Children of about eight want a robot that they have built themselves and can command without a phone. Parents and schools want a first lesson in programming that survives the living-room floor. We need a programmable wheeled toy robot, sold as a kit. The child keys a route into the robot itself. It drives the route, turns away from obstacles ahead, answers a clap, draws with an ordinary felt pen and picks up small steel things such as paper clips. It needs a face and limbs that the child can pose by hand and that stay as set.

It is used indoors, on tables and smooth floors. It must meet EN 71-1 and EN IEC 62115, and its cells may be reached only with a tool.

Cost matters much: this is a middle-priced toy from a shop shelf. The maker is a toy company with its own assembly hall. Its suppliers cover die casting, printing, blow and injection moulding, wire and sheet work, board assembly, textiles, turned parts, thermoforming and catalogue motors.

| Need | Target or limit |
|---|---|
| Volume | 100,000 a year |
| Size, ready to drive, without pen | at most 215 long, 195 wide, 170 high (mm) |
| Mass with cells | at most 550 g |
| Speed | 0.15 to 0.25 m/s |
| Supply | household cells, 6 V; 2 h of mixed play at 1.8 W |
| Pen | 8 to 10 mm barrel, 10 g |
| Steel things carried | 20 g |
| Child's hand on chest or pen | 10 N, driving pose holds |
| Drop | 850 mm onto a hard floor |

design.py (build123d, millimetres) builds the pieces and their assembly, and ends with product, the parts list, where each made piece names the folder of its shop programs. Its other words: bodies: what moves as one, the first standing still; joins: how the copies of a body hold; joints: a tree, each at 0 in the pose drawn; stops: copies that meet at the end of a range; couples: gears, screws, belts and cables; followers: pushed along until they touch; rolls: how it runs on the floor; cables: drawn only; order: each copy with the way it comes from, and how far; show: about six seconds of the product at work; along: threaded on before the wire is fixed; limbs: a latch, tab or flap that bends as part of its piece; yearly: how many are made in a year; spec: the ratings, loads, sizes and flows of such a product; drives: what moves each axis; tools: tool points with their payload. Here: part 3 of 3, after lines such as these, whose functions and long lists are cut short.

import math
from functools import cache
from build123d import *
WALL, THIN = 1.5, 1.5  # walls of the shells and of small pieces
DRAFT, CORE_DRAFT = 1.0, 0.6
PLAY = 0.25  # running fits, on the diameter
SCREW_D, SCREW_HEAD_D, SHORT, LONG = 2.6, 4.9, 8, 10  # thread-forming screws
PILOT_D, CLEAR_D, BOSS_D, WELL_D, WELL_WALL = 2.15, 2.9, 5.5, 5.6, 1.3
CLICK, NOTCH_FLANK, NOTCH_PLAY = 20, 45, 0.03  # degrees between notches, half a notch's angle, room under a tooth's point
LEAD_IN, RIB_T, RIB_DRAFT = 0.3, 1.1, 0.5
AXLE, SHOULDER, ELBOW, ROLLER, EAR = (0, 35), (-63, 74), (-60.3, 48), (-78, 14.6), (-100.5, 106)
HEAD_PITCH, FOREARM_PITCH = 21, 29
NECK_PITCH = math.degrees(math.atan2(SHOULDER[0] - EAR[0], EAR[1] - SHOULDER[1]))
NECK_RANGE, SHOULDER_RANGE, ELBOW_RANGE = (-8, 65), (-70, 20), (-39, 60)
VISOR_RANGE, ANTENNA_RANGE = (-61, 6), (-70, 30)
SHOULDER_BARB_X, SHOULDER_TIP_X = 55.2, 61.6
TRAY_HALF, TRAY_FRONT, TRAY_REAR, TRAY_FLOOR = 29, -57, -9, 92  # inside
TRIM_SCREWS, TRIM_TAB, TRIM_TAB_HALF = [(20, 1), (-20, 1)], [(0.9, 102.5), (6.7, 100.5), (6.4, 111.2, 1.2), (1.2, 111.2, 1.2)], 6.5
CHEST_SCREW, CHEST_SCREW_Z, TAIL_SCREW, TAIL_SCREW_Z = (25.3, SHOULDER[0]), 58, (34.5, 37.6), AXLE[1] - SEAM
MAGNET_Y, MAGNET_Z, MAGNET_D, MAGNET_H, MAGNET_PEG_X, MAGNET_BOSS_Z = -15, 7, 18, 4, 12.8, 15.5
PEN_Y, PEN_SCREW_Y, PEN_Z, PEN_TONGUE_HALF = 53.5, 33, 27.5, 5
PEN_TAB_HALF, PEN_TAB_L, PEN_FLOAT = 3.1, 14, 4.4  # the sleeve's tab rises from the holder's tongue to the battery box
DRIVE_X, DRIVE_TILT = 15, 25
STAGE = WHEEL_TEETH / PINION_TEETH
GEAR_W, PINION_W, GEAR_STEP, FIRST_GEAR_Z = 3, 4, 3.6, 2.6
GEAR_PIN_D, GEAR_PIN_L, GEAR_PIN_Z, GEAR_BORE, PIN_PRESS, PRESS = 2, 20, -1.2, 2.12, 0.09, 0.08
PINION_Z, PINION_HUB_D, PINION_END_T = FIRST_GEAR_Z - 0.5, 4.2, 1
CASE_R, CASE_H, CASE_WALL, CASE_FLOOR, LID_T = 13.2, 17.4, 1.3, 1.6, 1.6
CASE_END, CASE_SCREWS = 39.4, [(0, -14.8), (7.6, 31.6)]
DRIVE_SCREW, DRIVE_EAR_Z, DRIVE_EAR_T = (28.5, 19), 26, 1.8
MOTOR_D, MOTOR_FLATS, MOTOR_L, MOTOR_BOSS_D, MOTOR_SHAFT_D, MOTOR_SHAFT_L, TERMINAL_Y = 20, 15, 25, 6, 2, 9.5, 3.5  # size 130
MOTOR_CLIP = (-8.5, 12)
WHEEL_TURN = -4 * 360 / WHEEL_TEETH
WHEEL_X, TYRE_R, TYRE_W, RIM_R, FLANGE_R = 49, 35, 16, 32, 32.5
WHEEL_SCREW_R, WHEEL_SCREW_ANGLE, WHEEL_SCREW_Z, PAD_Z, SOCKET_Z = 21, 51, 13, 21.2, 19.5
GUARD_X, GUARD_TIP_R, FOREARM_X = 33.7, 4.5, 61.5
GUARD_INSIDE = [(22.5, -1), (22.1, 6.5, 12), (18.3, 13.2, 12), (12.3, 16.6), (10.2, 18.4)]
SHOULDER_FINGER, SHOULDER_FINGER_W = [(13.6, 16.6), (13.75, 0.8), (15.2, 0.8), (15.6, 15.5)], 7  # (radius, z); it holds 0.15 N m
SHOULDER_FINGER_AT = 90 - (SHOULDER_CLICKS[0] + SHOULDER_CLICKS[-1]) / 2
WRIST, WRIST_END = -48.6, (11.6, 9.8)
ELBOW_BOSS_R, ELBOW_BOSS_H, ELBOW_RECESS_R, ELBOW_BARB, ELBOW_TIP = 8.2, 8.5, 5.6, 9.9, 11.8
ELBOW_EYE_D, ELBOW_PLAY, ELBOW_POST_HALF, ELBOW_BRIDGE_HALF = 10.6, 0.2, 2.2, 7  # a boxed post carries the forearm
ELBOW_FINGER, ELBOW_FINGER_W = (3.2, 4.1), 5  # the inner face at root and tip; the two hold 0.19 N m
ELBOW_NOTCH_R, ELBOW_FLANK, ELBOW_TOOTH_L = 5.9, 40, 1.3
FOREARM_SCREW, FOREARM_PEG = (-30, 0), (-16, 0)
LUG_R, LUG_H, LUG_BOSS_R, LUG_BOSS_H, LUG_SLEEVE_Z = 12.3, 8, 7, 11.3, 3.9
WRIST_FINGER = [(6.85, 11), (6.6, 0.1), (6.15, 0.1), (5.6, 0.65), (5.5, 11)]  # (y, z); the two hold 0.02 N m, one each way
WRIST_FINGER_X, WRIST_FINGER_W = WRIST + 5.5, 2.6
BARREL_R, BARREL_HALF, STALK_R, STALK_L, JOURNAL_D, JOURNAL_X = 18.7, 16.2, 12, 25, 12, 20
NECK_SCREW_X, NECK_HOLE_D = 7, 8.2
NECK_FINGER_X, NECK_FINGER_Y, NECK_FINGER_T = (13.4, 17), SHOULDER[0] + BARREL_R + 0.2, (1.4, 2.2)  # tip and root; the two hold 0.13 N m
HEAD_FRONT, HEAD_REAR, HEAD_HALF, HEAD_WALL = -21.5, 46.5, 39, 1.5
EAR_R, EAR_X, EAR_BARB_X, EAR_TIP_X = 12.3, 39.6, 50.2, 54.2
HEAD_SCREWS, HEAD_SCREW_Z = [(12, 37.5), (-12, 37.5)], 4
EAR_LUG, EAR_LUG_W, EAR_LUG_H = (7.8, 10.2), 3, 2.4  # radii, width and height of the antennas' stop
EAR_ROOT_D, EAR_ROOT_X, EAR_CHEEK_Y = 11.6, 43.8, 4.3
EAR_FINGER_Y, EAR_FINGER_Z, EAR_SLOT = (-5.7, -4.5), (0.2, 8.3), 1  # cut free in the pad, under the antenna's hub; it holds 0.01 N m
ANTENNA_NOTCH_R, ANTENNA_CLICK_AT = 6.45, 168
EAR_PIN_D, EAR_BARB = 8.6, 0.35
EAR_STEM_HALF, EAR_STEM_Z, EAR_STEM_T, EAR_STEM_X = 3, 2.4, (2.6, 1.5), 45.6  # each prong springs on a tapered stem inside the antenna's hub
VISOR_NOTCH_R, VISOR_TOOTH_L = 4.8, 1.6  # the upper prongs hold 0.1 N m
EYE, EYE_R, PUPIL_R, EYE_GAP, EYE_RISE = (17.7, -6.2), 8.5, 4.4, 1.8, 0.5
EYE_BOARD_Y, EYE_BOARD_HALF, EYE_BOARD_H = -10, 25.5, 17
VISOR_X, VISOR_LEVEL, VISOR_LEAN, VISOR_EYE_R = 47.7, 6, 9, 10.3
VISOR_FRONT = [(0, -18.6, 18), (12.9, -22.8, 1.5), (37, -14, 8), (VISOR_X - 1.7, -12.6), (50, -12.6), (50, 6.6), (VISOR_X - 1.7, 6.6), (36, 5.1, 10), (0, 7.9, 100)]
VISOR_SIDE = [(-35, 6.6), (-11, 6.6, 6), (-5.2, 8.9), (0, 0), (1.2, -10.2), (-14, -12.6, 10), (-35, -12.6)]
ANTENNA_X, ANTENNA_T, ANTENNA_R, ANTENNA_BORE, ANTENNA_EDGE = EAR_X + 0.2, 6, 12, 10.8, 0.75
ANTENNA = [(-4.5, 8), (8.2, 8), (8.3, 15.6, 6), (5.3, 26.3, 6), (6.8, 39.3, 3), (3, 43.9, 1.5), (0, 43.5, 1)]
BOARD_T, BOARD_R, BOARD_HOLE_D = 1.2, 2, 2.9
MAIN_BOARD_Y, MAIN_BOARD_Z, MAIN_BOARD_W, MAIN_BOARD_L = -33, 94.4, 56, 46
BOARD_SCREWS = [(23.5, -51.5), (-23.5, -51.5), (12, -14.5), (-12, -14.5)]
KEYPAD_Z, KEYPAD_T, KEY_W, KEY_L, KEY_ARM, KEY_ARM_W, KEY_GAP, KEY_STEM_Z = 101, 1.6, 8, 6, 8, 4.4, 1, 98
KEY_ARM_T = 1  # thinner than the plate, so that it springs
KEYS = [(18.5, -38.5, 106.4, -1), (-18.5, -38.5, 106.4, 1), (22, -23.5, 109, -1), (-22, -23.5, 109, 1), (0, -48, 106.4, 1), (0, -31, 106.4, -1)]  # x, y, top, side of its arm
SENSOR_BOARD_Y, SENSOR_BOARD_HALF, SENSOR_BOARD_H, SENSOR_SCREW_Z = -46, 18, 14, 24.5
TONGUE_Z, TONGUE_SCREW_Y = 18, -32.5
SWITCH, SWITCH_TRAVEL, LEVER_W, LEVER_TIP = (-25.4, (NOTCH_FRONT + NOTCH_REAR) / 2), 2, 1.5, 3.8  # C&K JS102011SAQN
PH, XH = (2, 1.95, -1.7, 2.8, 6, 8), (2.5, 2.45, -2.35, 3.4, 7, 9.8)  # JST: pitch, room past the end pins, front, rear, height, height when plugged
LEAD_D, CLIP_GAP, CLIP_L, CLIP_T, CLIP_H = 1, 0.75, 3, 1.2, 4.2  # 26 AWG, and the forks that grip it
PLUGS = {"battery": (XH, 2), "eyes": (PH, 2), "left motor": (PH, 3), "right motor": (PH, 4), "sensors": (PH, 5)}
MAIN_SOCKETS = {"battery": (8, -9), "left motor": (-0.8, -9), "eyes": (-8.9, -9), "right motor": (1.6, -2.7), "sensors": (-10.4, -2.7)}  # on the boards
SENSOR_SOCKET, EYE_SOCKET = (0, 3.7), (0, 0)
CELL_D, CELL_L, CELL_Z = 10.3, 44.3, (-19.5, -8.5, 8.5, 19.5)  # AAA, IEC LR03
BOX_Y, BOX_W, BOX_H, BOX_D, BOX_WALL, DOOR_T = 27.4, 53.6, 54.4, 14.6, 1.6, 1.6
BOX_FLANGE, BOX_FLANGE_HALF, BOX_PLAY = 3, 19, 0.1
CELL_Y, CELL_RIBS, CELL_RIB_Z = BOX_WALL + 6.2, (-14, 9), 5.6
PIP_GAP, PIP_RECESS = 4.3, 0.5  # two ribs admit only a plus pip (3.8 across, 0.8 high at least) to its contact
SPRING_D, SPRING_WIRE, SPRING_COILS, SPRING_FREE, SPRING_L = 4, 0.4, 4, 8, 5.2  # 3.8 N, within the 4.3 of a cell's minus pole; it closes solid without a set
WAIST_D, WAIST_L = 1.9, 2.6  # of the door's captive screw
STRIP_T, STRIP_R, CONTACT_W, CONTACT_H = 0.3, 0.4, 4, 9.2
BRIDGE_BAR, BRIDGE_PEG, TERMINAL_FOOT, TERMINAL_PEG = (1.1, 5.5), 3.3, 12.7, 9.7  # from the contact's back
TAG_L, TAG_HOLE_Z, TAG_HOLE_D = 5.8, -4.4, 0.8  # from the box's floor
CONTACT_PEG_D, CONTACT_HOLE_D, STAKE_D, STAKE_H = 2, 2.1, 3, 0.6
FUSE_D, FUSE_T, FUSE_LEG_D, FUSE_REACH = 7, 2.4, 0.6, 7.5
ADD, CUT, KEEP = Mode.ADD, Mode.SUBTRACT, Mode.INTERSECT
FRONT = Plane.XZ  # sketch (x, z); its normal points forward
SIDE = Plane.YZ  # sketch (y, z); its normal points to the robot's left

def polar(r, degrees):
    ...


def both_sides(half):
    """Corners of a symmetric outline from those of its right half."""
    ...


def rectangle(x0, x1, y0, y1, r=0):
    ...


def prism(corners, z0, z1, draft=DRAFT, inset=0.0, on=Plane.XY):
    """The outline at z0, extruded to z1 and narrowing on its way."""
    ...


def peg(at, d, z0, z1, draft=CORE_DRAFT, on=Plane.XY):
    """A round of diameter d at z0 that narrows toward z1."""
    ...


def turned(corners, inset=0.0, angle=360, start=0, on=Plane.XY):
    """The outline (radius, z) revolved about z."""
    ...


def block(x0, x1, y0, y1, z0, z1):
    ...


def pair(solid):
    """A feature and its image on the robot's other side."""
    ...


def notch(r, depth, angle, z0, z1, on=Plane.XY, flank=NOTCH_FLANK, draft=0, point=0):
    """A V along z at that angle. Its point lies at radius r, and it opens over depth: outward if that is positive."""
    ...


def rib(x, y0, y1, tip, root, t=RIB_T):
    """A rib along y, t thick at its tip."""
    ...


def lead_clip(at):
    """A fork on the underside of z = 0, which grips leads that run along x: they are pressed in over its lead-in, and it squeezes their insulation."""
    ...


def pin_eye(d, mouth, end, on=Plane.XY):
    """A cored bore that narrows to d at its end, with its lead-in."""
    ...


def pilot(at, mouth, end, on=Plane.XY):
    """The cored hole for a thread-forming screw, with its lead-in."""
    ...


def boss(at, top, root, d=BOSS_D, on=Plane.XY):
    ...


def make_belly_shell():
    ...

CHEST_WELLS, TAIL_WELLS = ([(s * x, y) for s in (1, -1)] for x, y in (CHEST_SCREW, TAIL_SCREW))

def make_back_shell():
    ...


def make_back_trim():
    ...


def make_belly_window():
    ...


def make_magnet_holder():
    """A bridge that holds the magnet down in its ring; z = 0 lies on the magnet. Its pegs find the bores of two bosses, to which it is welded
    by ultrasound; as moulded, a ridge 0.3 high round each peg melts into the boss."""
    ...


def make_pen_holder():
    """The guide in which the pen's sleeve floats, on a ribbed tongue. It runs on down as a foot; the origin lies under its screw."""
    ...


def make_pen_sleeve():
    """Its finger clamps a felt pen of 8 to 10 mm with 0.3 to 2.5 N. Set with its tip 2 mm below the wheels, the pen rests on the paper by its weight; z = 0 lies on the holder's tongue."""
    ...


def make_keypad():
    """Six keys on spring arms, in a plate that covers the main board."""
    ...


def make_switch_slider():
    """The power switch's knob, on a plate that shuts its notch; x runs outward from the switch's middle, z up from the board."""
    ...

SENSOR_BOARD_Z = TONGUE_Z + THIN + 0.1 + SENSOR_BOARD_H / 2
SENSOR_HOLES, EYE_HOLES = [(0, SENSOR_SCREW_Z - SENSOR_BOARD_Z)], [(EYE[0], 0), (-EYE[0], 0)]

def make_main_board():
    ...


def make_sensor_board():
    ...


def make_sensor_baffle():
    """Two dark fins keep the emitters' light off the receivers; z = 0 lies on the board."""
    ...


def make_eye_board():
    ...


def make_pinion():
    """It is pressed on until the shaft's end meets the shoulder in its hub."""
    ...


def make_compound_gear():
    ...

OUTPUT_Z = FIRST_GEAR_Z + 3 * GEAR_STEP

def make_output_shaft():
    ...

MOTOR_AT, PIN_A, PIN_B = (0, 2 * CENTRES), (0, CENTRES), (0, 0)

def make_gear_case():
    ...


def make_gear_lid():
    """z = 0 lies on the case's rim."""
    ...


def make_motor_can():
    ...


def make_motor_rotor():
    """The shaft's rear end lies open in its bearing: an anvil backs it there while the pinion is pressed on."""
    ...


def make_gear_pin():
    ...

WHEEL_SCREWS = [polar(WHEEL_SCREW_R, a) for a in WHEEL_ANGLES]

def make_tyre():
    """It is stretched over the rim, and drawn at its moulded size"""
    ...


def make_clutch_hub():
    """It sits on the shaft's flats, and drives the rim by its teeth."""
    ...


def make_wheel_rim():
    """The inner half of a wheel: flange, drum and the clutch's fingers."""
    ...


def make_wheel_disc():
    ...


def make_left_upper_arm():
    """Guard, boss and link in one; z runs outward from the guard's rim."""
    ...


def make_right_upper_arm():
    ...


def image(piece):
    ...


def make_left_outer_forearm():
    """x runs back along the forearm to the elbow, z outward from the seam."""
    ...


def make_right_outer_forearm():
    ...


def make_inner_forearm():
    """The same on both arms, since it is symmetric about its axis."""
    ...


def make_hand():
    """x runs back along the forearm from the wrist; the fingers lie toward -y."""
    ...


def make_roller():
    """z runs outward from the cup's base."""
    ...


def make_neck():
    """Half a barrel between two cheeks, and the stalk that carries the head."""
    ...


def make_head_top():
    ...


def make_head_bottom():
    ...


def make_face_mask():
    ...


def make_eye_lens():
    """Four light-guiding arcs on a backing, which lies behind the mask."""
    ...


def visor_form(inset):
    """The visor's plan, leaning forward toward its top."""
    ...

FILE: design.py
def make_visor():
    with BuildPart() as visor:
        add(visor_form(0))
        add([visor_form(THIN), block(-60, 60, 14, 40, -30, 30)], mode=CUT)
        brow = prism(both_sides(VISOR_FRONT), 10, 35, 0, on=FRONT) & block(-VISOR_X + THIN + 0.2, VISOR_X - THIN - 0.2, -40, 0, -30, 30)
        sides = prism(VISOR_SIDE, VISOR_X - THIN - 0.2, 60, 0, on=SIDE).fuse(peg((0, 0), 2 * VISOR_EYE_R, VISOR_X - THIN - 0.2, 60, 0, SIDE))
        add(brow.fuse(*pair(sides)), mode=KEEP)
        add(pair(turned([(0, VISOR_X - 0.5), (7.2, VISOR_X - 0.5), (6.7, EAR_BARB_X - 0.15, 0.6), (0, EAR_BARB_X - 0.15)], on=SIDE)))
        add(pair(peg((0, 0), EAR_PIN_D, VISOR_X - THIN - 1, EAR_TIP_X, 0, SIDE)), mode=CUT)
        add([flute for a in range(0, 360, CLICK) for flute in pair(notch(VISOR_NOTCH_R, -0.7, 90 + a, EAR_BARB_X - VISOR_TOOTH_L - 0.3, EAR_TIP_X, SIDE))], mode=CUT)
    return visor.part


def antenna_form(inset):
    low = -1 if inset else 0
    hub = turned([(0, low), (ANTENNA_R - inset, low), (ANTENNA_R - 0.2 - inset, ANTENNA_T - inset, 2.4 - inset), (0, ANTENNA_T - inset)])
    fin = prism(ANTENNA, low, ANTENNA_T - 0.5 - inset, 2, inset)
    return hub.fuse(fin if inset else fin.fillet(ANTENNA_EDGE, fin.faces().sort_by(Axis.Z)[-1].edges()))


def make_left_antenna():
    """z runs outward from the head's ear pad."""
    lug = (HEAD_PITCH, HEAD_PITCH + math.degrees(math.atan(EAR_LUG_W / EAR_LUG[0])))
    ribs = [Rot(0, 0, edge - limit) * prism(rectangle(7, ANTENNA_R, *sorted((0, side * 1.1))), 0, ANTENNA_T, -0.5) for edge, limit, side in zip(lug, ANTENNA_RANGE[::-1], (-1, 1))]  # stops
    depth = EAR_ROOT_X - ANTENNA_X + 0.4
    with BuildPart() as antenna:
        add(antenna_form(0))
        add(antenna_form(1.2).cut(boss((0, 0), 0, ANTENNA_T, 2 * ANTENNA_NOTCH_R + 2.1), *ribs), mode=CUT)
        add([pin_eye(EAR_ROOT_D + 0.2, 0, depth), peg((0, 0), ANTENNA_BORE, 1, ANTENNA_T, 0)], mode=CUT)
        add([notch(ANTENNA_NOTCH_R, -0.8, HEAD_PITCH + ANTENNA_CLICK_AT + a, depth, 0, draft=-RIB_DRAFT) for a in range(0, 360, CLICK)], mode=CUT)
    return antenna.part


def make_right_antenna():
    return image(make_left_antenna())


# ================================================================ battery box (z rearward from its floor)
BOX = rectangle(-BOX_W / 2, BOX_W / 2, -BOX_H / 2, BOX_H / 2, 3)
CONTACT_X = (CELL_L + SPRING_L) / 2 + STRIP_T  # the contacts' backs
PLUS_ENDS = [(-1) ** k for k in range(4)]  # the side on which each cell's pip lies
BRIDGES, BRIDGE_HALF = [(CELL_Z[0] + CELL_Z[1]) / 2, (CELL_Z[2] + CELL_Z[3]) / 2], (CELL_Z[1] - CELL_Z[0]) / 2
CONTACT_PEGS = [(BRIDGE_PEG - CONTACT_X, y) for y in BRIDGES] + [(CONTACT_X - TERMINAL_PEG, y) for y in CELL_Z]
TAG_X = CONTACT_X - TERMINAL_FOOT + STRIP_T / 2
BOX_CLIP_X = TAG_X + 6.5

def battery_box(staked):
    """Its flanges slide into the shells' ribs. Its pegs are staked over the contacts' feet; as moulded they are as much longer."""
    head_h, foot = STAKE_H if staked else STAKE_H * (STAKE_D / CONTACT_PEG_D) ** 2, BOX_WALL + STRIP_T
    with BuildPart() as box:
        add(prism(BOX, BOX_D, 0, -CORE_DRAFT))
        add(prism(rectangle(-BOX_FLANGE_HALF, BOX_FLANGE_HALF, -BOX_H / 2 - BOX_FLANGE, BOX_H / 2 + BOX_FLANGE, 1.5), 0, BOX_WALL))
        add(prism(BOX, BOX_D, BOX_WALL, CORE_DRAFT, BOX_WALL), mode=CUT)
        add(boss((0, 0), BOX_D, 1, BOSS_D - 0.3))
        bays = [peg((y, CELL_Y), CELL_D + 0.24, -30, 30, 0, SIDE) for y in CELL_Z]
        add([rib(x, 1 - BOX_H / 2, BOX_H / 2 - 1, CELL_RIB_Z, 1).cut(*bays) for x in CELL_RIBS])
        for y, end in zip(CELL_Z, PLUS_ENDS):
            span = sorted((end * (CONTACT_X - STRIP_T - PIP_RECESS), end * (CONTACT_X + 1)))
            add([prism(rectangle(*span, *sorted((y + s * PIP_GAP / 2, y + s * (PIP_GAP / 2 + 1.3)))), 1, CELL_Y + 3.5, RIB_DRAFT) for s in (1, -1)])
            plus, minus = (sum(CELL_RIBS) / 2 + s * end * 7 for s in (1, -1))
            add([block(x - w, x + w, y - h, y + h, 1, BOX_WALL + 0.4) for x, w, h in ((plus, 2.2, 0.5), (plus, 0.5, 2.2), (minus, 0.5, 2.2))])  # polarity
            add(block(TAG_X - 0.6, TAG_X + 0.6, y - CONTACT_W / 2 - 0.15, y + CONTACT_W / 2 + 0.15, -1, BOX_WALL), mode=CUT)
        add([part for at in CONTACT_PEGS for part in (peg(at, CONTACT_PEG_D, BOX_WALL, foot, 0), peg(at, STAKE_D if staked else CONTACT_PEG_D, foot, foot + head_h, 0))])
        add(lead_clip((BOX_CLIP_X, CELL_Z[0])) + lead_clip((BOX_CLIP_X, CELL_Z[3])))
        add(pilot((0, 0), BOX_D, BOX_WALL + 1), mode=CUT)
    return box.part


def make_battery_box():
    return battery_box(staked=True)


def make_battery_door():
    with BuildPart() as door:
        add(prism(BOX, 0, DOOR_T, 5))
        add(prism(BOX, 0, -1.2, 3, BOX_WALL + 0.15).cut(prism(BOX, 0, -1.2, -3, BOX_WALL + 1.3)))
        add([prism(rectangle(x - 0.6, x + 0.6, *span), 0, CELL_Y + CELL_D / 2 + 0.3 - BOX_D, 3) for x in (-14, 14) for span in ((-23, -5), (5, 23))])
        Hole(PILOT_D / 2)
    return door.part


def blade(y, foot):
    """A contact's back along the box's wall (x = 0), and its foot on the floor, which ends in the corners given."""
    t, r = STRIP_T, STRIP_R
    return prism([*foot, (t, t, r), (t, CONTACT_H), (0, CONTACT_H), (0, 0, r + t)], -y - CONTACT_W / 2, -y + CONTACT_W / 2, 0, on=FRONT)


def make_short_contact_bridge():
    """Two blades on one bar: it joins one cell's spring to the next one's pip."""
    half = BRIDGE_HALF + CONTACT_W / 2
    with BuildPart() as bridge:
        add(block(*BRIDGE_BAR, -half, half, 0, STRIP_T))
        add([blade(y, [(BRIDGE_PEG, 0), (BRIDGE_PEG, STRIP_T)]) for y in (-BRIDGE_HALF, BRIDGE_HALF)])
        add(peg((BRIDGE_PEG, 0), CONTACT_HOLE_D, 0, STRIP_T, 0), mode=CUT)
    return bridge.part


def make_terminal_contact():
    """Its solder tag passes through the box's floor."""
    t, r, x = STRIP_T, STRIP_R, TERMINAL_FOOT
    with BuildPart() as terminal:
        add(blade(0, [(x - t, 0, r), (x - t, -TAG_L), (x, -TAG_L), (x, t, r + t)]))
        add([peg((TERMINAL_PEG, 0), CONTACT_HOLE_D, 0, t, 0), peg((0, TAG_HOLE_Z), TAG_HOLE_D, x - 1, x + 1, 0, SIDE)], mode=CUT)
    return terminal.part


def make_cell_spring():
    with BuildPart() as spring:
        with BuildSketch():
            Circle(SPRING_D / 2)
            Circle(SPRING_D / 2 - SPRING_WIRE, mode=CUT)
        extrude(amount=SPRING_L)
    return spring.part


# ================================================================ standard parts
def make_cell():
    with BuildPart() as cell:
        add(turned([(0, 0), (CELL_D / 2, 0, 0.5), (CELL_D / 2, CELL_L - 1.2, 0.5), (1.85, CELL_L - 1.2), (1.85, CELL_L), (0, CELL_L)]))
    return cell.part


def make_fuse():
    """A radial resettable fuse, its legs spread to the two middle tags, which lie at x = 0."""
    y = CELL_Z[2]
    with BuildPart() as fuse:
        add(peg((FUSE_REACH, 0), FUSE_D, -FUSE_T / 2, FUSE_T / 2, 0))
        for s in (1, -1):
            with BuildLine() as leg:
                FilletPolyline((-1, s * y), (3, s * y), (FUSE_REACH - 1, s * 1.5), radius=1)
            with BuildSketch(Plane(leg.line @ 0, z_dir=leg.line % 0)):
                Circle(FUSE_LEG_D / 2)
            sweep(path=leg.line)
    return fuse.part


def socket(series, pins):
    """JST header; z = 0 lies on the board, over the middle of the row of pins."""
    pitch, end, front, rear, height, _ = series
    half = (pins - 1) * pitch / 2 + end
    with BuildPart() as header:
        add(block(-half, half, front, rear, -height, 0))
        add([block(0.5 - half, half - 0.5, front + 0.5, rear - 0.5, -height, -1.2), block(2.4 - half, half - 2.4, front, front + 0.5, -height, -2.5)], mode=CUT)
    return header.part


def plug(series, pins):
    """JST housing with its key, as it sits in the header."""
    pitch, end, front, rear, height, plugged = series
    half, neck = (pins - 1) * pitch / 2 + end, -height - 0.4
    with BuildPart() as housing:
        add([block(0.48 - half, half - 0.48, front + 0.5, rear - 0.5, neck, -1.2), block(2.45 - half, half - 2.45, front, front + 0.5, neck, -2.6), block(-half, half, front, rear, -plugged, neck)])
    return housing.part


def make_battery_socket():
    return socket(*PLUGS["battery"])


def make_two_pin_socket():
    return socket(*PLUGS["eyes"])


def make_three_pin_socket():
    return socket(*PLUGS["left motor"])


def make_four_pin_socket():
    return socket(*PLUGS["right motor"])


def make_five_pin_socket():
    return socket(*PLUGS["sensors"])


def make_battery_plug():
    return plug(*PLUGS["battery"])


def make_two_pin_plug():
    return plug(*PLUGS["eyes"])


def make_three_pin_plug():
    return plug(*PLUGS["left motor"])


def make_four_pin_plug():
    return plug(*PLUGS["right motor"])


def make_five_pin_plug():
    return plug(*PLUGS["sensors"])


def make_switch_body():
    """Slide switch for a board's edge; its lever points toward +x."""
    with BuildPart() as body:
        add(block(-1.8, 1.8, -4.5, 4.5, 0, 3.5))
        add([block(-1, 1.3, -1.75 - SWITCH_TRAVEL / 2, 1.75 + SWITCH_TRAVEL / 2, 0.6, 2.9), block(0, 2, -0.8 - SWITCH_TRAVEL / 2, 0.8 + SWITCH_TRAVEL / 2, 0.95, 2.55)], mode=CUT)
    return body.part


def make_switch_lever():
    with BuildPart() as lever:
        add([block(-0.95, 1.25, -1.75, 1.75, 0.65, 2.85), block(0, LEVER_TIP, -LEVER_W / 2, LEVER_W / 2, 1, 1 + LEVER_W)])
    return lever.part


def make_magnet():
    with BuildPart() as magnet:
        Cylinder(MAGNET_D / 2, MAGNET_H, align=(Align.CENTER, Align.CENTER, Align.MIN))
        chamfer(magnet.edges().filter_by(GeomType.CIRCLE), 0.15)
    return magnet.part


def tapping_screw(length):
    with BuildPart() as screw:
        add(turned([(0, -length), (0.25, -length), (SCREW_D / 2, 2.1 - length), (SCREW_D / 2, 0), (SCREW_HEAD_D / 2, 0), (SCREW_HEAD_D / 2, 1.25), (1.65, 2.16), (0, 2.16)]))
        add([Rot(0, 0, a) * block(-1.2, 1.2, -0.3, 0.3, 1, 3) for a in (0, 90)], mode=CUT)
    return screw.part


def make_short_screw():
    return tapping_screw(SHORT)


def make_long_screw():
    return tapping_screw(LONG)


def make_door_screw():
    """Captive: once its thread has cut through the door, its waist turns freely there."""
    with BuildPart() as screw:
        add(tapping_screw(LONG))
        add(turned([(WAIST_D / 2, 0), (SCREW_D, 0), (SCREW_D, -WAIST_L), (WAIST_D / 2, -WAIST_L)]), mode=CUT)
    return screw.part


# ================================================================ places
def side_place(x, axis, turn=0):
    """On an axis of the robot's left side, z outward."""
    return Pos(x, *axis) * SIDE.location * Rot(0, 0, turn)


def imaged(place):
    """Where the mirrored piece lies on the right side."""
    plane = Plane(place)
    flip = lambda v: Vector(-v.X, v.Y, v.Z)
    return Plane(flip(plane.origin), x_dir=-flip(plane.x_dir), z_dir=flip(plane.z_dir)).location


OVER, ABOUT = Rot(180, 0, 0), Rot(0, 0, 180)
BOTH_DRIVES = (Rot(0, 0, 0), ABOUT)
DRIVES = [turn * side_place(DRIVE_X, AXLE, DRIVE_TILT) for turn in BOTH_DRIVES]
WHEELS = [drive * Pos(0, 0, WHEEL_X - DRIVE_X) * Rot(0, 0, WHEEL_TURN) for drive in DRIVES]
UPPER_ARM, OUTER_FOREARM, ANTENNA_PLACE = side_place(GUARD_X, SHOULDER), side_place(FOREARM_X, ELBOW, FOREARM_PITCH), side_place(ANTENNA_X, EAR)
FOREARMS = [OUTER_FOREARM, Pos(-2 * FOREARM_X, 0, 0) * OUTER_FOREARM * OVER]  # z outward, x toward the elbow
HANDS = [f * Pos(WRIST - 0.15, 0, 0) * Rot(-90, 0, 0) for f in FOREARMS]
ROLLER_PLACE = side_place(FOREARM_X + LUG_BOSS_H + PLAY, ROLLER)
NECK, HEAD = Pos(0, *SHOULDER) * Rot(NECK_PITCH, 0, 0), Pos(0, *EAR) * Rot(HEAD_PITCH, 0, 0)
FACE = HEAD * FRONT.location
BATTERY = Pos(0, BOX_Y, AXLE[1] + BOX_H / 2) * Rot(-90, 0, 0)
SENSOR_BOARD = Pos(0, SENSOR_BOARD_Y + BOARD_T, SENSOR_BOARD_Z) * FRONT.location
EYE_BOARD = FACE * Pos(0, EYE[1], -EYE_BOARD_Y - BOARD_T)
MAIN_BOARD = Pos(0, MAIN_BOARD_Y, MAIN_BOARD_Z)
SOCKETS = {name: MAIN_BOARD * Pos(*at) for name, at in MAIN_SOCKETS.items()} | {"eye board": EYE_BOARD * Pos(*EYE_SOCKET), "sensor board": SENSOR_BOARD * Pos(*SENSOR_SOCKET)}
TWO_PIN, FIVE_PIN = ("eyes", "eye board"), ("sensors", "sensor board")
BAYS = [BATTERY * Pos(0, y, CELL_Y) * Rot(0, 90 * end, 0) * Pos(0, 0, STRIP_T - CONTACT_X) for y, end in zip(CELL_Z, PLUS_ENDS)]  # z from each spring's foot toward the pip
SWITCH_PLACE = Pos(*SWITCH, MAIN_BOARD_Z + BOARD_T) * ABOUT
LEVER_PLACE = Pos(0, -SWITCH_TRAVEL / 2, 0) * SWITCH_PLACE
TORSO_SCREWS = [Pos(*at, CHEST_SCREW_Z + WALL) for at in CHEST_WELLS]
TAIL_SCREWS = [Pos(*at, TAIL_SCREW_Z + WALL) for at in TAIL_WELLS]
KEYPAD_SCREWS = [Pos(*at, MAIN_BOARD_Z + BOARD_T + THIN) for at in BOARD_SCREWS]

if __name__ == "__main__":
    short, long, cell, gear = make_short_screw(), make_long_screw(), make_cell(), make_compound_gear()
    case, lid, can, rotor, pinion, shaft = make_gear_case(), make_gear_lid(), make_motor_can(), make_motor_rotor(), make_pinion(), make_output_shaft()
    pin, rim, disc, tyre = make_gear_pin(), make_wheel_rim(), make_wheel_disc(), make_tyre()
    hub, spring = make_clutch_hub(), make_cell_spring()
    inner, hand, roller, bridge, terminal = make_inner_forearm(), make_hand(), make_roller(), make_short_contact_bridge(), make_terminal_contact()
    two_pin_socket, five_pin_socket, two_pin_plug, five_pin_plug = make_two_pin_socket(), make_five_pin_socket(), make_two_pin_plug(), make_five_pin_plug()
    assembly = Compound(children=[
        Pos(0, 0, 0) * make_belly_shell(),  # Belly shell-1
        Pos(0, 0, 0) * make_back_shell(),  # Back shell-1
        Pos(0, 0, 0) * make_back_trim(),  # Back trim-1
        Pos(0, 0, 0) * make_belly_window(),  # Belly window-1
        Pos(0, 0, 0) * make_keypad(),  # Keypad-1
        MAIN_BOARD * make_main_board(),  # Main board-1
        SENSOR_BOARD * make_sensor_board(),  # Sensor board-1
        SENSOR_BOARD * Pos(0, 0, BOARD_T) * make_sensor_baffle(),  # Sensor baffle-1
        Pos(0, MAGNET_Y, MAGNET_Z) * make_magnet(),  # Magnet-1
        Pos(0, MAGNET_Y, MAGNET_Z + MAGNET_H) * make_magnet_holder(),  # Magnet holder-1
        Pos(0, PEN_SCREW_Y, PEN_Z) * make_pen_holder(),  # Pen holder-1
        Pos(0, PEN_Y, PEN_Z + WALL) * make_pen_sleeve(),  # Pen sleeve-1
        BATTERY * make_battery_box(),  # Battery box-1
        BATTERY * Pos(0, 0, BOX_D) * make_battery_door(),  # Battery door-1
        *[BATTERY * Pos(-CONTACT_X, y, BOX_WALL) * bridge for y in BRIDGES],  # Short contact bridge
        *[BATTERY * Pos(CONTACT_X, y, BOX_WALL) * ABOUT * terminal for y in CELL_Z],  # Terminal contact
        *[bay * spring for bay in BAYS],  # Cell spring
        *[bay * Pos(0, 0, SPRING_L) * cell for bay in BAYS],  # Cell
        BATTERY * Pos(TAG_X, 0, BOX_WALL + TAG_HOLE_Z) * make_fuse(),  # Fuse-1
        *[d * case for d in DRIVES],  # Gear case
        *[d * Pos(0, 0, CASE_H) * lid for d in DRIVES],  # Gear lid
        *[d * Pos(*MOTOR_AT) * can for d in DRIVES],  # Motor can
        *[d * Pos(*MOTOR_AT) * rotor for d in DRIVES],  # Motor rotor
        *[d * Pos(*MOTOR_AT, PINION_Z) * pinion for d in DRIVES],  # Pinion
        *[d * Pos(*at, GEAR_PIN_Z) * pin for d in DRIVES for at in (PIN_A, PIN_B)],  # Gear pin
        *[d * Pos(*at, FIRST_GEAR_Z + k * GEAR_STEP) * gear for d in DRIVES for k, at in enumerate((PIN_A, PIN_B, PIN_A))],  # Compound gear
        *[d * Pos(0, 0, OUTPUT_Z) * Rot(0, 0, WHEEL_TURN) * shaft for d in DRIVES],  # Output shaft
        *[w * hub for w in WHEELS],  # Clutch hub
        *[w * rim for w in WHEELS],  # Wheel rim
        *[w * disc for w in WHEELS],  # Wheel disc
        *[w * tyre for w in WHEELS],  # Tyre
        UPPER_ARM * make_left_upper_arm(),  # Left upper arm-1
        imaged(UPPER_ARM) * make_right_upper_arm(),  # Right upper arm-1
        OUTER_FOREARM * make_left_outer_forearm(),  # Left outer forearm-1
        imaged(OUTER_FOREARM) * make_right_outer_forearm(),  # Right outer forearm-1
        *[f * OVER * inner for f in FOREARMS],  # Inner forearm
        *[place * hand for place in HANDS],  # Hand
        *[place * roller for place in (ROLLER_PLACE, imaged(ROLLER_PLACE))],  # Roller
        NECK * make_neck(),  # Neck-1
        HEAD * make_head_top(),  # Head top-1
        HEAD * make_head_bottom(),  # Head bottom-1
        FACE * make_face_mask(),  # Face mask-1
        FACE * make_eye_lens(),  # Eye lens-1
        EYE_BOARD * make_eye_board(),  # Eye board-1
        HEAD * make_visor(),  # Visor-1
        ANTENNA_PLACE * make_left_antenna(),  # Left antenna-1
        imaged(ANTENNA_PLACE) * make_right_antenna(),  # Right antenna-1
        SWITCH_PLACE * make_switch_body(),  # Switch body-1
        LEVER_PLACE * make_switch_lever(),  # Switch lever-1
        LEVER_PLACE * make_switch_slider(),  # Switch slider-1
        SOCKETS["battery"] * make_battery_socket(),  # Battery socket-1
        SOCKETS["left motor"] * make_three_pin_socket(),  # Three-pin socket-1
        SOCKETS["right motor"] * make_four_pin_socket(),  # Four-pin socket-1
        SOCKETS["battery"] * make_battery_plug(),  # Battery plug-1
        SOCKETS["left motor"] * make_three_pin_plug(),  # Three-pin plug-1
        SOCKETS["right motor"] * make_four_pin_plug(),  # Four-pin plug-1
        *[SOCKETS[name] * two_pin_socket for name in TWO_PIN],  # Two-pin socket
        *[SOCKETS[name] * five_pin_socket for name in FIVE_PIN],  # Five-pin socket
        *[SOCKETS[name] * two_pin_plug for name in TWO_PIN],  # Two-pin plug
        *[SOCKETS[name] * five_pin_plug for name in FIVE_PIN],  # Five-pin plug
        *[d * Pos(*at, CASE_H + LID_T) * short for d in DRIVES for at in CASE_SCREWS],  # Gear case screw
        *[Pos(s * DRIVE_SCREW[0], s * DRIVE_SCREW[1], DRIVE_EAR_Z + DRIVE_EAR_T) * short for s in (1, -1)],  # Drive screw
        Pos(0, PEN_SCREW_Y, PEN_Z + WALL) * short,  # Pen holder screw-1
        Pos(0, TONGUE_SCREW_Y, TONGUE_Z + THIN) * short,  # Window screw-1
        SENSOR_BOARD * Pos(*SENSOR_HOLES[0]) * OVER * short,  # Board screw-1
        *[EYE_BOARD * Pos(*at) * OVER * short for at in EYE_HOLES],  # Board screw
        *[Pos(*at, TRAY_FLOOR - WALL) * OVER * short for at in TRIM_SCREWS],  # Trim screw
        *[place * short for place in TORSO_SCREWS],  # Chest screw
        *[place * long for place in TAIL_SCREWS],  # Tail screw
        *[place * long for place in KEYPAD_SCREWS],  # Keypad screw
        BATTERY * Pos(0, 0, BOX_D + DOOR_T) * make_door_screw(),  # Door screw-1
        *[w * Pos(*at, WHEEL_SCREW_Z + THIN) * short for w in WHEELS for at in WHEEL_SCREWS],  # Wheel screw
        *[f * OVER * Pos(*FOREARM_SCREW, THIN) * short for f in FOREARMS],  # Forearm screw
        *[NECK * Pos(s * NECK_SCREW_X, 0, STALK_L + HEAD_WALL) * short for s in (1, -1)],  # Neck screw
        *[HEAD * Pos(*at, HEAD_SCREW_Z + THIN) * short for at in HEAD_SCREWS],  # Head screw
    ])


# ================================================================ the product
WHITE, DARK, ORANGE = "#e4e3e0 plastic", "#3f4b55 plastic", "clear #ff6a10"
SIDES = ((1, "left", 1), (2, "right", -1))  # copy number, name, sign of x
UP, DOWN, BEHIND = [0, 0, 1], [0, 0, -1], [0, 1, 0]


def made(name, material, finish, **more):
    return {name: {"folder": name.lower().replace(" ", "_"), "material": material, "finish": finish, **more}}


def copies(name, *numbers):
    return [f"{name}-{n}" for n in numbers]


def point(place, *at):
    return [round(v, 3) for v in (place * Pos(*at)).position]


def way(place, *along):
    return [round(v, 5) for v in (place * Pos(*along)).position - place.position]


def put(what, source, travel):
    return {"put": [what] if isinstance(what, str) else what, "from": source, "travel": travel}


def hinge(name, on, at, axis=(1, 0, 0), **more):
    return {"name": name, "type": "hinge", "on": on, "moves": name, "at": list(at), "axis": list(axis), **more}


def side_bodies(n, side):
    gears = {f"{side} gear {k + 1}": [f"Compound gear-{3 * n - 2 + k}"] for k in range(3)}
    return {f"{side} wheel": [f"Output shaft-{n}", f"Clutch hub-{n}", f"Wheel rim-{n}", f"Wheel disc-{n}", f"Tyre-{n}", *copies("Wheel screw", 3 * n - 2, 3 * n - 1, 3 * n)], **gears,
            f"{side} rotor": [f"Motor rotor-{n}", f"Pinion-{n}"], f"{side} shoulder": [f"{side.title()} upper arm-1"],
            f"{side} elbow": [f"{side.title()} outer forearm-1", f"Inner forearm-{n}", f"Forearm screw-{n}"],
            f"{side} wrist": [f"Hand-{n}"], f"{side} roller": [f"Roller-{n}"], f"{side} antenna": [f"{side.title()} antenna-1"]}


def side_joints(n, side, s):
    drive, forearm, upper, outer = DRIVES[n - 1], FOREARMS[n - 1], f"{side.title()} upper arm-1", f"{side.title()} outer forearm-1"
    return [hinge(f"{side} wheel", "torso", (s * WHEEL_X, *AXLE)), hinge(f"{side} rotor", "torso", point(drive, *MOTOR_AT, 0)),
            *(hinge(f"{side} gear {k + 1}", "torso", point(drive, *at, FIRST_GEAR_Z + k * GEAR_STEP + GEAR_W)) for k, at in enumerate((PIN_A, PIN_B, PIN_A))),
            hinge(f"{side} shoulder", "torso", (s * (SHOULDER_BARB_X - 6), *SHOULDER), range=SHOULDER_RANGE, holds_by=[f"{side} shoulder finger", "Back shell-1"], lifted=True),
            hinge(f"{side} elbow", f"{side} shoulder", (s * (FOREARM_X - 4), *ELBOW), range=ELBOW_RANGE, holds_by=[f"{side} elbow finger 1", upper], after={f"{side} shoulder": -45}, lifted=True),
            hinge(f"{side} wrist", f"{side} elbow", point(forearm, WRIST, 0, 0), way(forearm, 1, 0, 0), holds_by=[f"{side} wrist finger 1", f"Hand-{n}"]),
            hinge(f"{side} roller", f"{side} elbow", (s * (FOREARM_X + LUG_H), *ROLLER)),
            hinge(f"{side} antenna", "neck", (s * (ANTENNA_X + 3), *EAR), range=ANTENNA_RANGE, holds_by=[f"{side} ear finger", f"{side.title()} antenna-1"])]


def detent(name, of, mate, place, corners, root, along, aside, most):
    """A spring finger that lies within the corners, runs from its root 'along', and is pushed 'aside' by its mate between two clicks."""
    box = [[f(c[k] for c in corners) for k in range(3)] for f in (min, max)]
    limb = {"name": name, "of": of, "box": box, "at": point(place, *root), "axis": way(place, *Vector(along).cross(Vector(aside))), "range": [0, most]}
    return limb, {"joint": name, "between": [name, mate], "toward": -1}


def arm_detents(n, side, s):
    upper, outer = f"{side.title()} upper arm-1", f"{side.title()} outer forearm-1"
    arm, forearm = (place if s > 0 else imaged(place) for place in (UPPER_ARM, OUTER_FOREARM))
    angle, (inside, root), outside = 90 + s * (SHOULDER_FINGER_AT - 90), SHOULDER_FINGER[0], SHOULDER_FINGER[-1][0]
    corners = [point(Rot(0, 0, angle), r, y * SHOULDER_FINGER_W / 2, z) for r, z in ((inside - 0.1, 0), (outside, GUARD_INSIDE[2][1] - 0.5)) for y in (1, -1)]
    found = [detent(f"{side} shoulder finger", upper, "Back shell-1", arm, corners, (*polar((inside + outside) / 2, angle), root - 1), DOWN, (*polar(1, angle), 0), 3.5)]
    for k, y in ((1, 1), (2, -1)):
        w, inside = ELBOW_FINGER_W / 2 + 0.1, ELBOW_FINGER[0]
        corners = [(-w, y * (inside - 0.1), -0.05), (w, y * (ELBOW_NOTCH_R + 0.1), -ELBOW_TIP - 0.1)]
        found.append(detent(f"{side} elbow finger {k}", outer, upper, forearm, corners, (0, y * (inside + ELBOW_EYE_D / 2) / 2, 0), DOWN, (0, -y, 0), 4))
        x, w, (outside, root), inside = s * WRIST_FINGER_X, WRIST_FINGER_W / 2 + 0.1, WRIST_FINGER[0], WRIST_FINGER[-1][0]
        corners = [(x - w, y * inside, 0), (x + w, y * outside, root - 2.2)]
        found.append(detent(f"{side} wrist finger {k}", outer, f"Hand-{n}", forearm, corners, (x, y * (inside + outside) / 2, root - 1.6), DOWN, (0, y, 0), 3.8))
    return found


def head_detents(n, side, s):
    (x0, x1), y, top = NECK_FINGER_X, NECK_FINGER_Y, TRAY_FLOOR - WALL
    corners = [(s * (x0 - 0.1), y - 1.2, SHOULDER[1] - 2), (s * (x1 + 0.1), y + 2.6, top - 0.05)]
    neck = detent(f"{side} neck finger", "Back shell-1", "Neck-1", Pos(), corners, (s * (x0 + x1) / 2, y + 1.3, top), DOWN, BEHIND, 3.5)
    corners = [(s * (EAR_X + 0.05), 0.1 - EAR_CHEEK_Y, 0.5), (s * (EAR_TIP_X + 0.1), EAR_CHEEK_Y - 0.1, 5.2)]
    prong = detent(f"{side} ear prong", "Head top-1", "Visor-1", HEAD, corners, (s * EAR_X, 0, EAR_STEM_Z + EAR_STEM_T[0] / 2), (s, 0, 0), DOWN, 2.6)
    corners = [(s * (EAR_X - HEAD_WALL - 0.3), -ANTENNA_NOTCH_R, 0.1), (s * (EAR_ROOT_X + 0.1), EAR_FINGER_Y[1] + 0.1, EAR_FINGER_Z[1] - 0.1)]
    ear = detent(f"{side} ear finger", "Head top-1", f"{side.title()} antenna-1", HEAD, corners, (s * (EAR_X - HEAD_WALL / 2), sum(EAR_FINGER_Y) / 2, EAR_FINGER_Z[1]), DOWN, BEHIND, 4.2)
    return [neck, prong, ear]


def side_couples(n, side):
    """Four spur stages of 42 to 12: 150 to 1."""
    bodies = [f"{side} {b}" for b in ("wheel", "gear 3", "gear 2", "gear 1", "rotor")]
    gears = [f"Output shaft-{n}", *copies("Compound gear", 3 * n, 3 * n - 1, 3 * n - 2), f"Pinion-{n}"]
    return [{"follows": bodies[k + 1], "drive": bodies[k], "ratio": -STAGE, "between": [gears[k + 1], gears[k]]} for k in range(4)]


def side_joins(n, side):
    upper, outer = f"{side.title()} upper arm-1", f"{side.title()} outer forearm-1"
    return [*([pin, f"Gear case-{n}", "press"] for pin in copies("Gear pin", 2 * n - 1, 2 * n)), [f"Pinion-{n}", f"Motor rotor-{n}", "press"],
            [f"Motor can-{n}", f"Gear case-{n}", "snap"], [f"Tyre-{n}", f"Wheel rim-{n}", "press"], [f"Wheel disc-{n}", f"Output shaft-{n}", "snap"],
            [f"Roller-{n}", outer, "snap"], [outer, upper, "snap"], [upper, "Back shell-1", "snap"], [upper, "Belly shell-1", "snap"]]


def side_groups(n, side, s):
    out, inward, forearm = [s, 0, 0], [-s, 0, 0], f"{side.title()} outer forearm-1"
    drive = [{"put": [f"Gear case-{n}"]}, put(copies("Gear pin", 2 * n - 1, 2 * n), out, 22), put([f"Motor can-{n}", f"Motor rotor-{n}"], inward, 40), put(f"Pinion-{n}", out, 20),
             *(put(f"Compound gear-{3 * n - 2 + k}", out, 22) for k in range(3)), put(f"Output shaft-{n}", out, 12), put(f"Gear lid-{n}", out, 48), put(copies("Gear case screw", 2 * n - 1, 2 * n), out, 12)]
    wheel = [{"put": [f"Wheel rim-{n}"]}, put(f"Clutch hub-{n}", out, 22), put(f"Tyre-{n}", out, 22), put(f"Wheel disc-{n}", out, 12), put(copies("Wheel screw", 3 * n - 2, 3 * n - 1, 3 * n), out, 20)]
    arm = [{"put": [forearm]}, put(f"Hand-{n}", inward, 28), put(f"Inner forearm-{n}", inward, 16), put(f"Forearm screw-{n}", inward, 22), put(f"Roller-{n}", out, 16), put(f"{side.title()} upper arm-1", inward, 18)]
    return [{"group": f"{side} {name}", "steps": steps} for name, steps in (("drive", drive), ("wheel", wheel), ("arm", arm))]


HEAD_UP, HEAD_BEHIND, STALK = way(HEAD, 0, 0, 1), way(HEAD, 0, 1, 0), way(NECK, 0, 0, 1)
DETENTS = [d for side in SIDES for d in arm_detents(*side) + head_detents(*side)]
TERMINALS = copies("Terminal contact", 1, 2, 3, 4)
SPRUNG = ["Short contact bridge-1", TERMINALS[1], "Short contact bridge-2", TERMINALS[3]]  # the contact that carries each cell's spring
CONNECTORS = {"Main board-1": [f"{size} {{}}-1" for size in ("Battery", "Two-pin", "Three-pin", "Four-pin", "Five-pin")], "Sensor board-1": ["Five-pin {}-2"], "Eye board-1": ["Two-pin {}-2"]}


def board_group(name, behind, *more):
    """A board with its soldered parts."""
    bare = name.capitalize() + "-1"
    return {"group": name, "steps": [{"put": [bare]}, put([c.format("socket") for c in CONNECTORS[bare]], behind, 10), *more]}


def lead(colour, *through):
    return {"d": LEAD_D, "finish": f"{colour} plastic", "through": [list(p) for p in through]}


def on(place, at, along, body="torso"):
    return body, point(place, *at), way(place, *along)


def at_plug(name, pin, sense=1):
    """Where a core enters a plug (sense 1) or leaves it (-1); pin counts from the plug's middle."""
    pitch, *_, plugged = PLUGS[name][0] if name in PLUGS else PH
    return on(SOCKETS[name], (pin * pitch, 0.5, -plugged), (0, 0, sense), "neck" if name == "eye board" else "torso")


def under_plug(name, pin, z):
    return "torso", [*at_plug(name, pin)[1][:2], z], UP

def battery_lead(k):
    """From an outer tag, through the clip beside it."""
    y, z, pin = CELL_Z[-k], BOX_WALL + TAG_HOLE_Z, 0.5 - k
    x = at_plug("battery", pin)[1][0]
    rise = [("torso", [27, 22, 50], [0, -0.3, 1]), ("torso", [19, 15, 73], [-0.6, -0.5, 0.6])] if k else [("torso", [26, 19, 81], [0, -1, 0])]
    return lead(("red", "black")[k], *(on(BATTERY, (at, y, z), (1, 0, 0)) for at in (TAG_X + STRIP_T / 2, BOX_CLIP_X + CLIP_L / 2)), *rise,
                ("torso", [x, -2, 78], [0, -1, 0]), ("torso", [x, -34, 76], [0, -1, 0]), at_plug("battery", pin))


def motor_lead(n, side, s, k):
    """From its tag, forward through the clip on the gear case."""
    drive, name, pin = DRIVES[n - 1], f"{side} motor", (0.5 - k) * (PLUGS[f"{side} motor"][1] - 1)
    terminal, depth = (-MOTOR_FLATS / 2 - 1.6, MOTOR_AT[1] + TERMINAL_Y * (1 - 2 * k), 1.75 - MOTOR_L), -2.4 - 1.1 * k
    (x, y), gripped = MOTOR_CLIP, [on(drive, (MOTOR_CLIP[0] + end * s * CLIP_L / 2, MOTOR_CLIP[1], depth), (-s, 0, 0)) for end in (1, -1)]
    if s > 0:
        run = [on(drive, (x - 2, y + 7 - 2 * k, -16), (0.3, -0.9, 0.4)), on(drive, (x + 6.5, y, depth - 5), UP), *gripped, ("torso", [8 - 2 * k, -29, 50], [-0.2, -0.4, 1])]
    else:
        run = [on(drive, (x - 4, y + 7 - 2 * k, -16), (-0.2, -0.8, 0.6)), on(drive, (x - 6.5, y, depth - 5), UP), *gripped, ("torso", [-9 + 2 * k, -8, 44], [0.2, -1, 0]), ("torso", [2 - 3 * k, -28, 52], [0.1, -0.5, 1])]
    return lead(("red", "blue")[k], on(drive, terminal, (-0.6, 0, 0.8)), *run, under_plug(name, pin, 76), at_plug(name, pin))


def sensor_lead(pin):
    return lead("grey", at_plug("sensor board", pin, -1), ("torso", [pin * PH[0] - 2, -31, 38], [-0.3, 0, 1]), under_plug("sensors", pin, 66), at_plug("sensors", pin))


def eye_lead(pin):
    """It passes near the neck's axis, so nodding hardly changes its length."""
    x = pin * PH[0]
    return lead("yellow", at_plug("eye board", pin, -1), *(on(NECK, (x, 0, z), DOWN, "neck") for z in (STALK_L + 5, STALK_L - 4, 6)),
                ("torso", [x - 5, -51, 66], [-0.4, 1, -0.2]), under_plug("eyes", pin, 76), at_plug("eyes", pin))


def key_limb(k, x, y, top, side):
    root = x + side * (KEY_W / 2 + KEY_ARM)
    x0, x1 = sorted((root, x - side * (KEY_W + KEY_GAP) / 2))
    return {"name": f"key {k}", "of": "Keypad-1", "box": [[x0, y - KEY_L / 2 - 0.1, KEY_STEM_Z - 0.1], [x1, y + KEY_L / 2 + 0.1, top + 0.1]], "at": [root, y, KEYPAD_Z + KEY_ARM_T / 2], "axis": [0, -side, 0], "range": [0, 2.8]}


MOTOR = "130 size brushed DC motor 6 V, 9000 rpm, 0.5 mN m rated, 2 mN m and 0.5 A stalled, knurled shaft, with 100 nF capacitor"
PIN_COUNTS = {"Two": 0.6, "Three": 0.6, "Four": 0.7, "Five": 1.5}  # each plug's grams, with its cores
SCREWS = {name: {"bought": f"TAPPING {SCREW_D}x{LONG if name in ('Tail screw', 'Keypad screw') else SHORT}"} for name in (
    "Gear case screw", "Drive screw", "Pen holder screw", "Window screw", "Board screw", "Trim screw", "Chest screw", "Tail screw", "Keypad screw",
    "Wheel screw", "Forearm screw", "Neck screw", "Head screw")}

product = {
    "name": "Mio programmable wheeled toy robot",
    "yearly": 100000,
    "pieces": {
        **made("Belly shell", "ABS", WHITE), **made("Back shell", "ABS", WHITE), **made("Back trim", "PC", ORANGE), **made("Belly window", "PC", ORANGE),
        **made("Keypad", "ABS", DARK), **made("Magnet holder", "ABS", DARK), **made("Pen holder", "ABS", DARK), **made("Pen sleeve", "acetal (POM)", DARK), **made("Switch slider", "ABS", DARK),
        **made("Battery box", "ABS", DARK, set=True), **made("Battery door", "ABS", DARK),
        **made("Main board", "FR4", "green"), **made("Sensor board", "FR4", "black"), **made("Sensor baffle", "ABS", "black plastic"), **made("Eye board", "FR4", "green"),
        **made("Short contact bridge", "steel DC01", "nickel"), **made("Terminal contact", "steel DC01", "nickel"), **made("Cell spring", "spring steel", "nickel"),
        **made("Gear case", "ABS", DARK), **made("Gear lid", "acetal (POM)", "white plastic"), **made("Pinion", "PA6", "white plastic"), **made("Compound gear", "acetal (POM)", "white plastic"),
        **made("Output shaft", "PA6", DARK), **made("Clutch hub", "acetal (POM)", "white plastic"), **made("Wheel rim", "ABS", DARK), **made("Wheel disc", "ABS", DARK), **made("Tyre", "TPE", "#f07f2d plastic"),
        **made("Left upper arm", "ABS", DARK), **made("Right upper arm", "ABS", DARK), **made("Left outer forearm", "ABS", WHITE), **made("Right outer forearm", "ABS", WHITE),
        **made("Inner forearm", "ABS", DARK), **made("Hand", "PC", ORANGE), **made("Roller", "PC", ORANGE),
        **made("Neck", "ABS", DARK), **made("Head top", "ABS", WHITE), **made("Head bottom", "ABS", WHITE), **made("Face mask", "ABS", DARK), **made("Eye lens", "PC", "#f6ee2c plastic"),
        **made("Visor", "PC", ORANGE, flexible=True), **made("Left antenna", "PC", ORANGE), **made("Right antenna", "PC", ORANGE),
        "Motor can": {"bought": MOTOR, "finish": "zinc steel", "material": "steel", "grams": 12}, "Motor rotor": {"bought": MOTOR, "finish": "steel", "material": "steel", "grams": 5},
        "Gear pin": {"bought": f"ISO2338 {GEAR_PIN_D}x{GEAR_PIN_L}"},
        "Fuse": {"bought": "resettable PTC fuse, radial, 16 V, holds 0.9 A", "finish": "#d8a520 plastic", "material": "PA6", "grams": 0.3},
        "Door screw": {"bought": f"captive thread-forming screw {SCREW_D} x {LONG}, pan head, cross recess", "finish": "zinc steel", "material": "steel", "grams": 0.5,
                       "threads": [{"male": True, "d": SCREW_D, "pitch": -1, "from": [0, 0, -WAIST_L], "to": [0, 0, -LONG]}]},
        **{f"{name}-pin socket": {"bought": f"JST PH header B{n}B-PH-K, 2 A", "finish": "white plastic", "material": "PA6", "grams": 0.1 * n} for n, name in enumerate(PIN_COUNTS, 2)},
        **{f"{name}-pin plug": {"bought": f"JST PH plug PHR-{n} on its lead, 2 A", "finish": "white plastic", "material": "PA6", "grams": grams} for n, (name, grams) in enumerate(PIN_COUNTS.items(), 2)},
        "Battery socket": {"bought": "JST XH header B2B-XH-A, 3 A", "finish": "white plastic", "material": "PA6", "grams": 0.3},
        "Battery plug": {"bought": "JST XH plug XHP-2 on its lead, 3 A", "finish": "white plastic", "material": "PA6", "grams": 0.7},
        **{f"Switch {part}": {"bought": "slide switch C&K JS102011SAQN, SPDT, 6 V 0.3 A", "finish": finish, "material": "PA6", "grams": 0.2} for part, finish in (("body", "nickel"), ("lever", "black plastic"))},
        "Cell": {"bought": "CELL AAA", "grams": 11.5}, "Magnet": {"bought": f"MAGNET {MAGNET_D}x{MAGNET_H}"}, **SCREWS,
    },
    "bodies": {
        "torso": ["Belly shell-1"],
        "neck": ["Neck-1", "Head top-1", "Head bottom-1", "Face mask-1", "Eye lens-1", "Eye board-1", "Two-pin socket-2", "Two-pin plug-2", *copies("Board screw", 2, 3), *copies("Neck screw", 1, 2), *copies("Head screw", 1, 2)],
        "visor": ["Visor-1"], "power switch": ["Switch lever-1", "Switch slider-1"], "pen": ["Pen sleeve-1"],
        **{name: members for n, side, _ in SIDES for name, members in side_bodies(n, side).items()},
    },
    "joins": [*(j for n, side, _ in SIDES for j in side_joins(n, side)), ["Visor-1", "Head bottom-1", "snap"], ["Magnet holder-1", "Belly shell-1", "weld"], ["Switch body-1", "Main board-1", "solder"],
              *(["Battery box-1", c, "stake"] for c in copies("Short contact bridge", 1, 2) + TERMINALS), *([f"Cell spring-{k}", c, "solder"] for k, c in enumerate(SPRUNG, 1)), *(["Fuse-1", c, "solder"] for c in TERMINALS[1:3]),
              *(j for board, held in CONNECTORS.items() for c in held for j in ([c.format("socket"), board, "solder"], [c.format("plug"), c.format("socket"), "press"]))],  # a plug holds by its friction lock
    "joints": [
        hinge("neck", "torso", (0, *SHOULDER), range=NECK_RANGE, holds_by=["left neck finger", "Neck-1"]),
        hinge("visor", "neck", (0, *EAR), range=VISOR_RANGE, holds_by=["left ear prong", "Visor-1"]),
        {**hinge("power switch", "torso", (*SWITCH, MAIN_BOARD_Z + BOARD_T + 1.75), BEHIND, range=(0, SWITCH_TRAVEL), holds_by=["Switch lever-1", "Switch body-1"]), "type": "slide"},
        {**hinge("pen", "torso", (0, PEN_Y, PEN_Z), UP, range=(0, PEN_FLOAT), holds_by="load"), "type": "slide"},
        *(j for side in SIDES for j in side_joints(*side)),
    ],
    "limbs": [key_limb(k, *key) for k, key in enumerate(KEYS, 1)] + [limb for limb, _ in DETENTS],
    "followers": [follower for _, follower in DETENTS],
    "stops": [{"joint": "visor", "at": at, "between": ["Visor-1", half]} for at, half in zip(VISOR_RANGE, ("Head top-1", "Head bottom-1"))]
    + [{"joint": "pen", "at": at, "between": ["Pen sleeve-1", end]} for at, end in ((0, "Pen holder-1"), (PEN_FLOAT, "Battery box-1"))],
    "couples": [c for n, side, _ in SIDES for c in side_couples(n, side)],
    # At the cells' voltage, less the drop in diode and bridge, the wheels make 48 rpm: 0.18 m/s.
    "drives": [{"joint": f"{side} wheel", "by": [f"Motor can-{n}", f"Motor rotor-{n}"], "rated": 0.05, "peak": 0.15, "speed": 290} for n, side, _ in SIDES],
    "rolls": {"along": [0, -1, 0], "wheels": [[f"{side} {joint}", f"{piece}-{n}"] for n, side, _ in SIDES for joint, piece in (("wheel", "Tyre"), ("roller", "Roller"))]},
    "tools": [{"on": "Magnet-1", "at": [0, MAGNET_Y, MAGNET_Z], "payload_kg": 0.02}, {"on": "Pen sleeve-1", "at": [0, PEN_Y, PEN_Z], "payload_kg": 0.01}],
    # Rails: four AAA cells give 6 V, 1 A at most, through the resettable fuse between cells 2 and 3, J1, a diode and a MOSFET.
    #   The slide switch (the stop: it cuts the drives) carries only the MOSFET's gate current.
    #   6 V, clamped at 10 V by a suppressor when the toy is pushed: the DRV8847's two bridges, 1 A each; J2 and its pair reach the left motor,
    #   J3 the right one (0.2 A running, 0.5 A stalled). A shunt under each bridge tells the controller of a stall, and it stops that motor after a second.
    #   3.3 V, 0.1 A, from the MCP1703: controller, six keys, microphone and sounder on the main board;
    #   through J4 and five cores the two infrared emitters and receivers; through J5 and a pair in the neck the eyes' four LEDs.
    # Each lead is 90 mm longer than its run, so that it is plugged in while the back shell lies open beside the belly; the slack is not drawn
    "cables": [*(battery_lead(k) for k in (0, 1)), *(motor_lead(*side, k) for side in SIDES for k in (0, 1)), *(sensor_lead(pin) for pin in range(-2, 3)), *(eye_lead(pin) for pin in (-0.5, 0.5))],
    "order": [
        *(group for side in SIDES for group in side_groups(*side)),
        board_group("main board", DOWN, put(["Switch body-1", "Switch lever-1"], UP, 15), put("Switch slider-1", UP, 10)), board_group("sensor board", BEHIND), board_group("eye board", HEAD_BEHIND),
        {"group": "sensor", "steps": [{"put": ["Belly window-1"]}, put("Sensor baffle-1", BEHIND, 22), put("@sensor board", BEHIND, 20), put("Board screw-1", BEHIND, 14), put("Five-pin plug-2", BEHIND, 10)]},
        *({"group": f"contact {k}", "steps": [{"put": [c]}, put(f"Cell spring-{k}", [end, 0, 0], 14)]} for k, (c, end) in enumerate(zip(SPRUNG, PLUS_ENDS), 1)),
        {"group": "battery", "steps": [{"put": ["Battery box-1"]}, put(TERMINALS[::2], BEHIND, 22), *(put(f"@contact {k}", BEHIND, 22) for k in (1, 2, 3, 4)), {"put": ["Fuse-1"], "path": [[3, 0, 0], [0, -10, 0]]}]},
        {"group": "back", "steps": [{"put": ["Back shell-1"]}, put("Back trim-1", UP, 16), put(copies("Trim screw", 1, 2), DOWN, 70), put("@main board", UP, 30), put("Keypad-1", UP, 18), put(copies("Keypad screw", 1, 2, 3, 4), UP, 22),
                                    put([c.format("plug") for c in CONNECTORS["Main board-1"]], DOWN, 65)]},
        {"group": "face", "steps": [{"put": ["Face mask-1"]}, put("Eye lens-1", HEAD_BEHIND, 16), put("@eye board", HEAD_BEHIND, 10), put(copies("Board screw", 2, 3), HEAD_BEHIND, 12)]},
        {"put": ["Belly shell-1"]},
        put("Magnet-1", UP, 75), put("Magnet holder-1", UP, 75),  # welded in the factory, so that the kit holds no loose magnet
        {"put": ["@sensor"], "path": [[0, 8, 0], [0, 0, 70]]}, put("Window screw-1", UP, 70),
        put("Pen holder-1", UP, 25), put("Pen holder screw-1", UP, 20), put("Pen sleeve-1", UP, 30),
        *(step for n, side, _ in SIDES for step in (put(f"@{side} drive", UP, 70), put(f"Drive screw-{n}", UP, 65))),
        put("@battery", UP, 60), put("Neck-1", UP, 35),  # the eyes' lead hangs in the neck, whose hole passes its plug
        put("@back", UP, 80), put([*copies("Chest screw", 1, 2), *copies("Tail screw", 1, 2)], UP, 70),
        put("Head bottom-1", STALK, 15), put(copies("Neck screw", 1, 2), STALK, 50), put("@face", HEAD_UP, 35), {"put": ["Two-pin plug-2"], "path": [way(HEAD, 0, 8, 0), way(HEAD, 0, 0, 20)]},
        put("Head top-1", HEAD_UP, 20), put(copies("Head screw", 1, 2), HEAD_UP, 32), put("Left antenna-1", [1, 0, 0], 20), put("Right antenna-1", [-1, 0, 0], 20),
        put("Visor-1", way(HEAD, 0, -1, 0), 40),  # its arms are spread over the ear pins, then pressed home along them
        *(put(f"@{side} {name}", [s, 0, 0], 35) for name in ("wheel", "arm") for _, side, s in SIDES),
        put(copies("Cell", 1, 2, 3, 4), BEHIND, 18), put("Battery door-1", BEHIND, 10), put("Door screw-1", BEHIND, 12),
    ],
    "show": [{"move": {"power switch": SWITCH_TRAVEL}, "seconds": 0.4}, {"light": True, "seconds": 0.3}, {"move": {"roll": 160}, "seconds": 1.5},
             {"move": {"neck": 40, "left antenna": -60, "right antenna": -60}, "seconds": 0.8},
             {"move": {"neck": 0, "visor": -40, "left shoulder": -60, "left elbow": 20, "left wrist": 90, "right wrist": -90}, "seconds": 1},
             {"move": {"visor": 0, "left shoulder": 0, "left elbow": 0, "left wrist": 0, "right wrist": 0, "left antenna": 0, "right antenna": 0}, "seconds": 0.8},
             {"move": {"roll": 0}, "seconds": 1.5}],
    "spec": {"grams": 400, "volts": 6, "watts": 1.8, "run_hours": 2, "use": "toy", "drop_mm": 850},
}
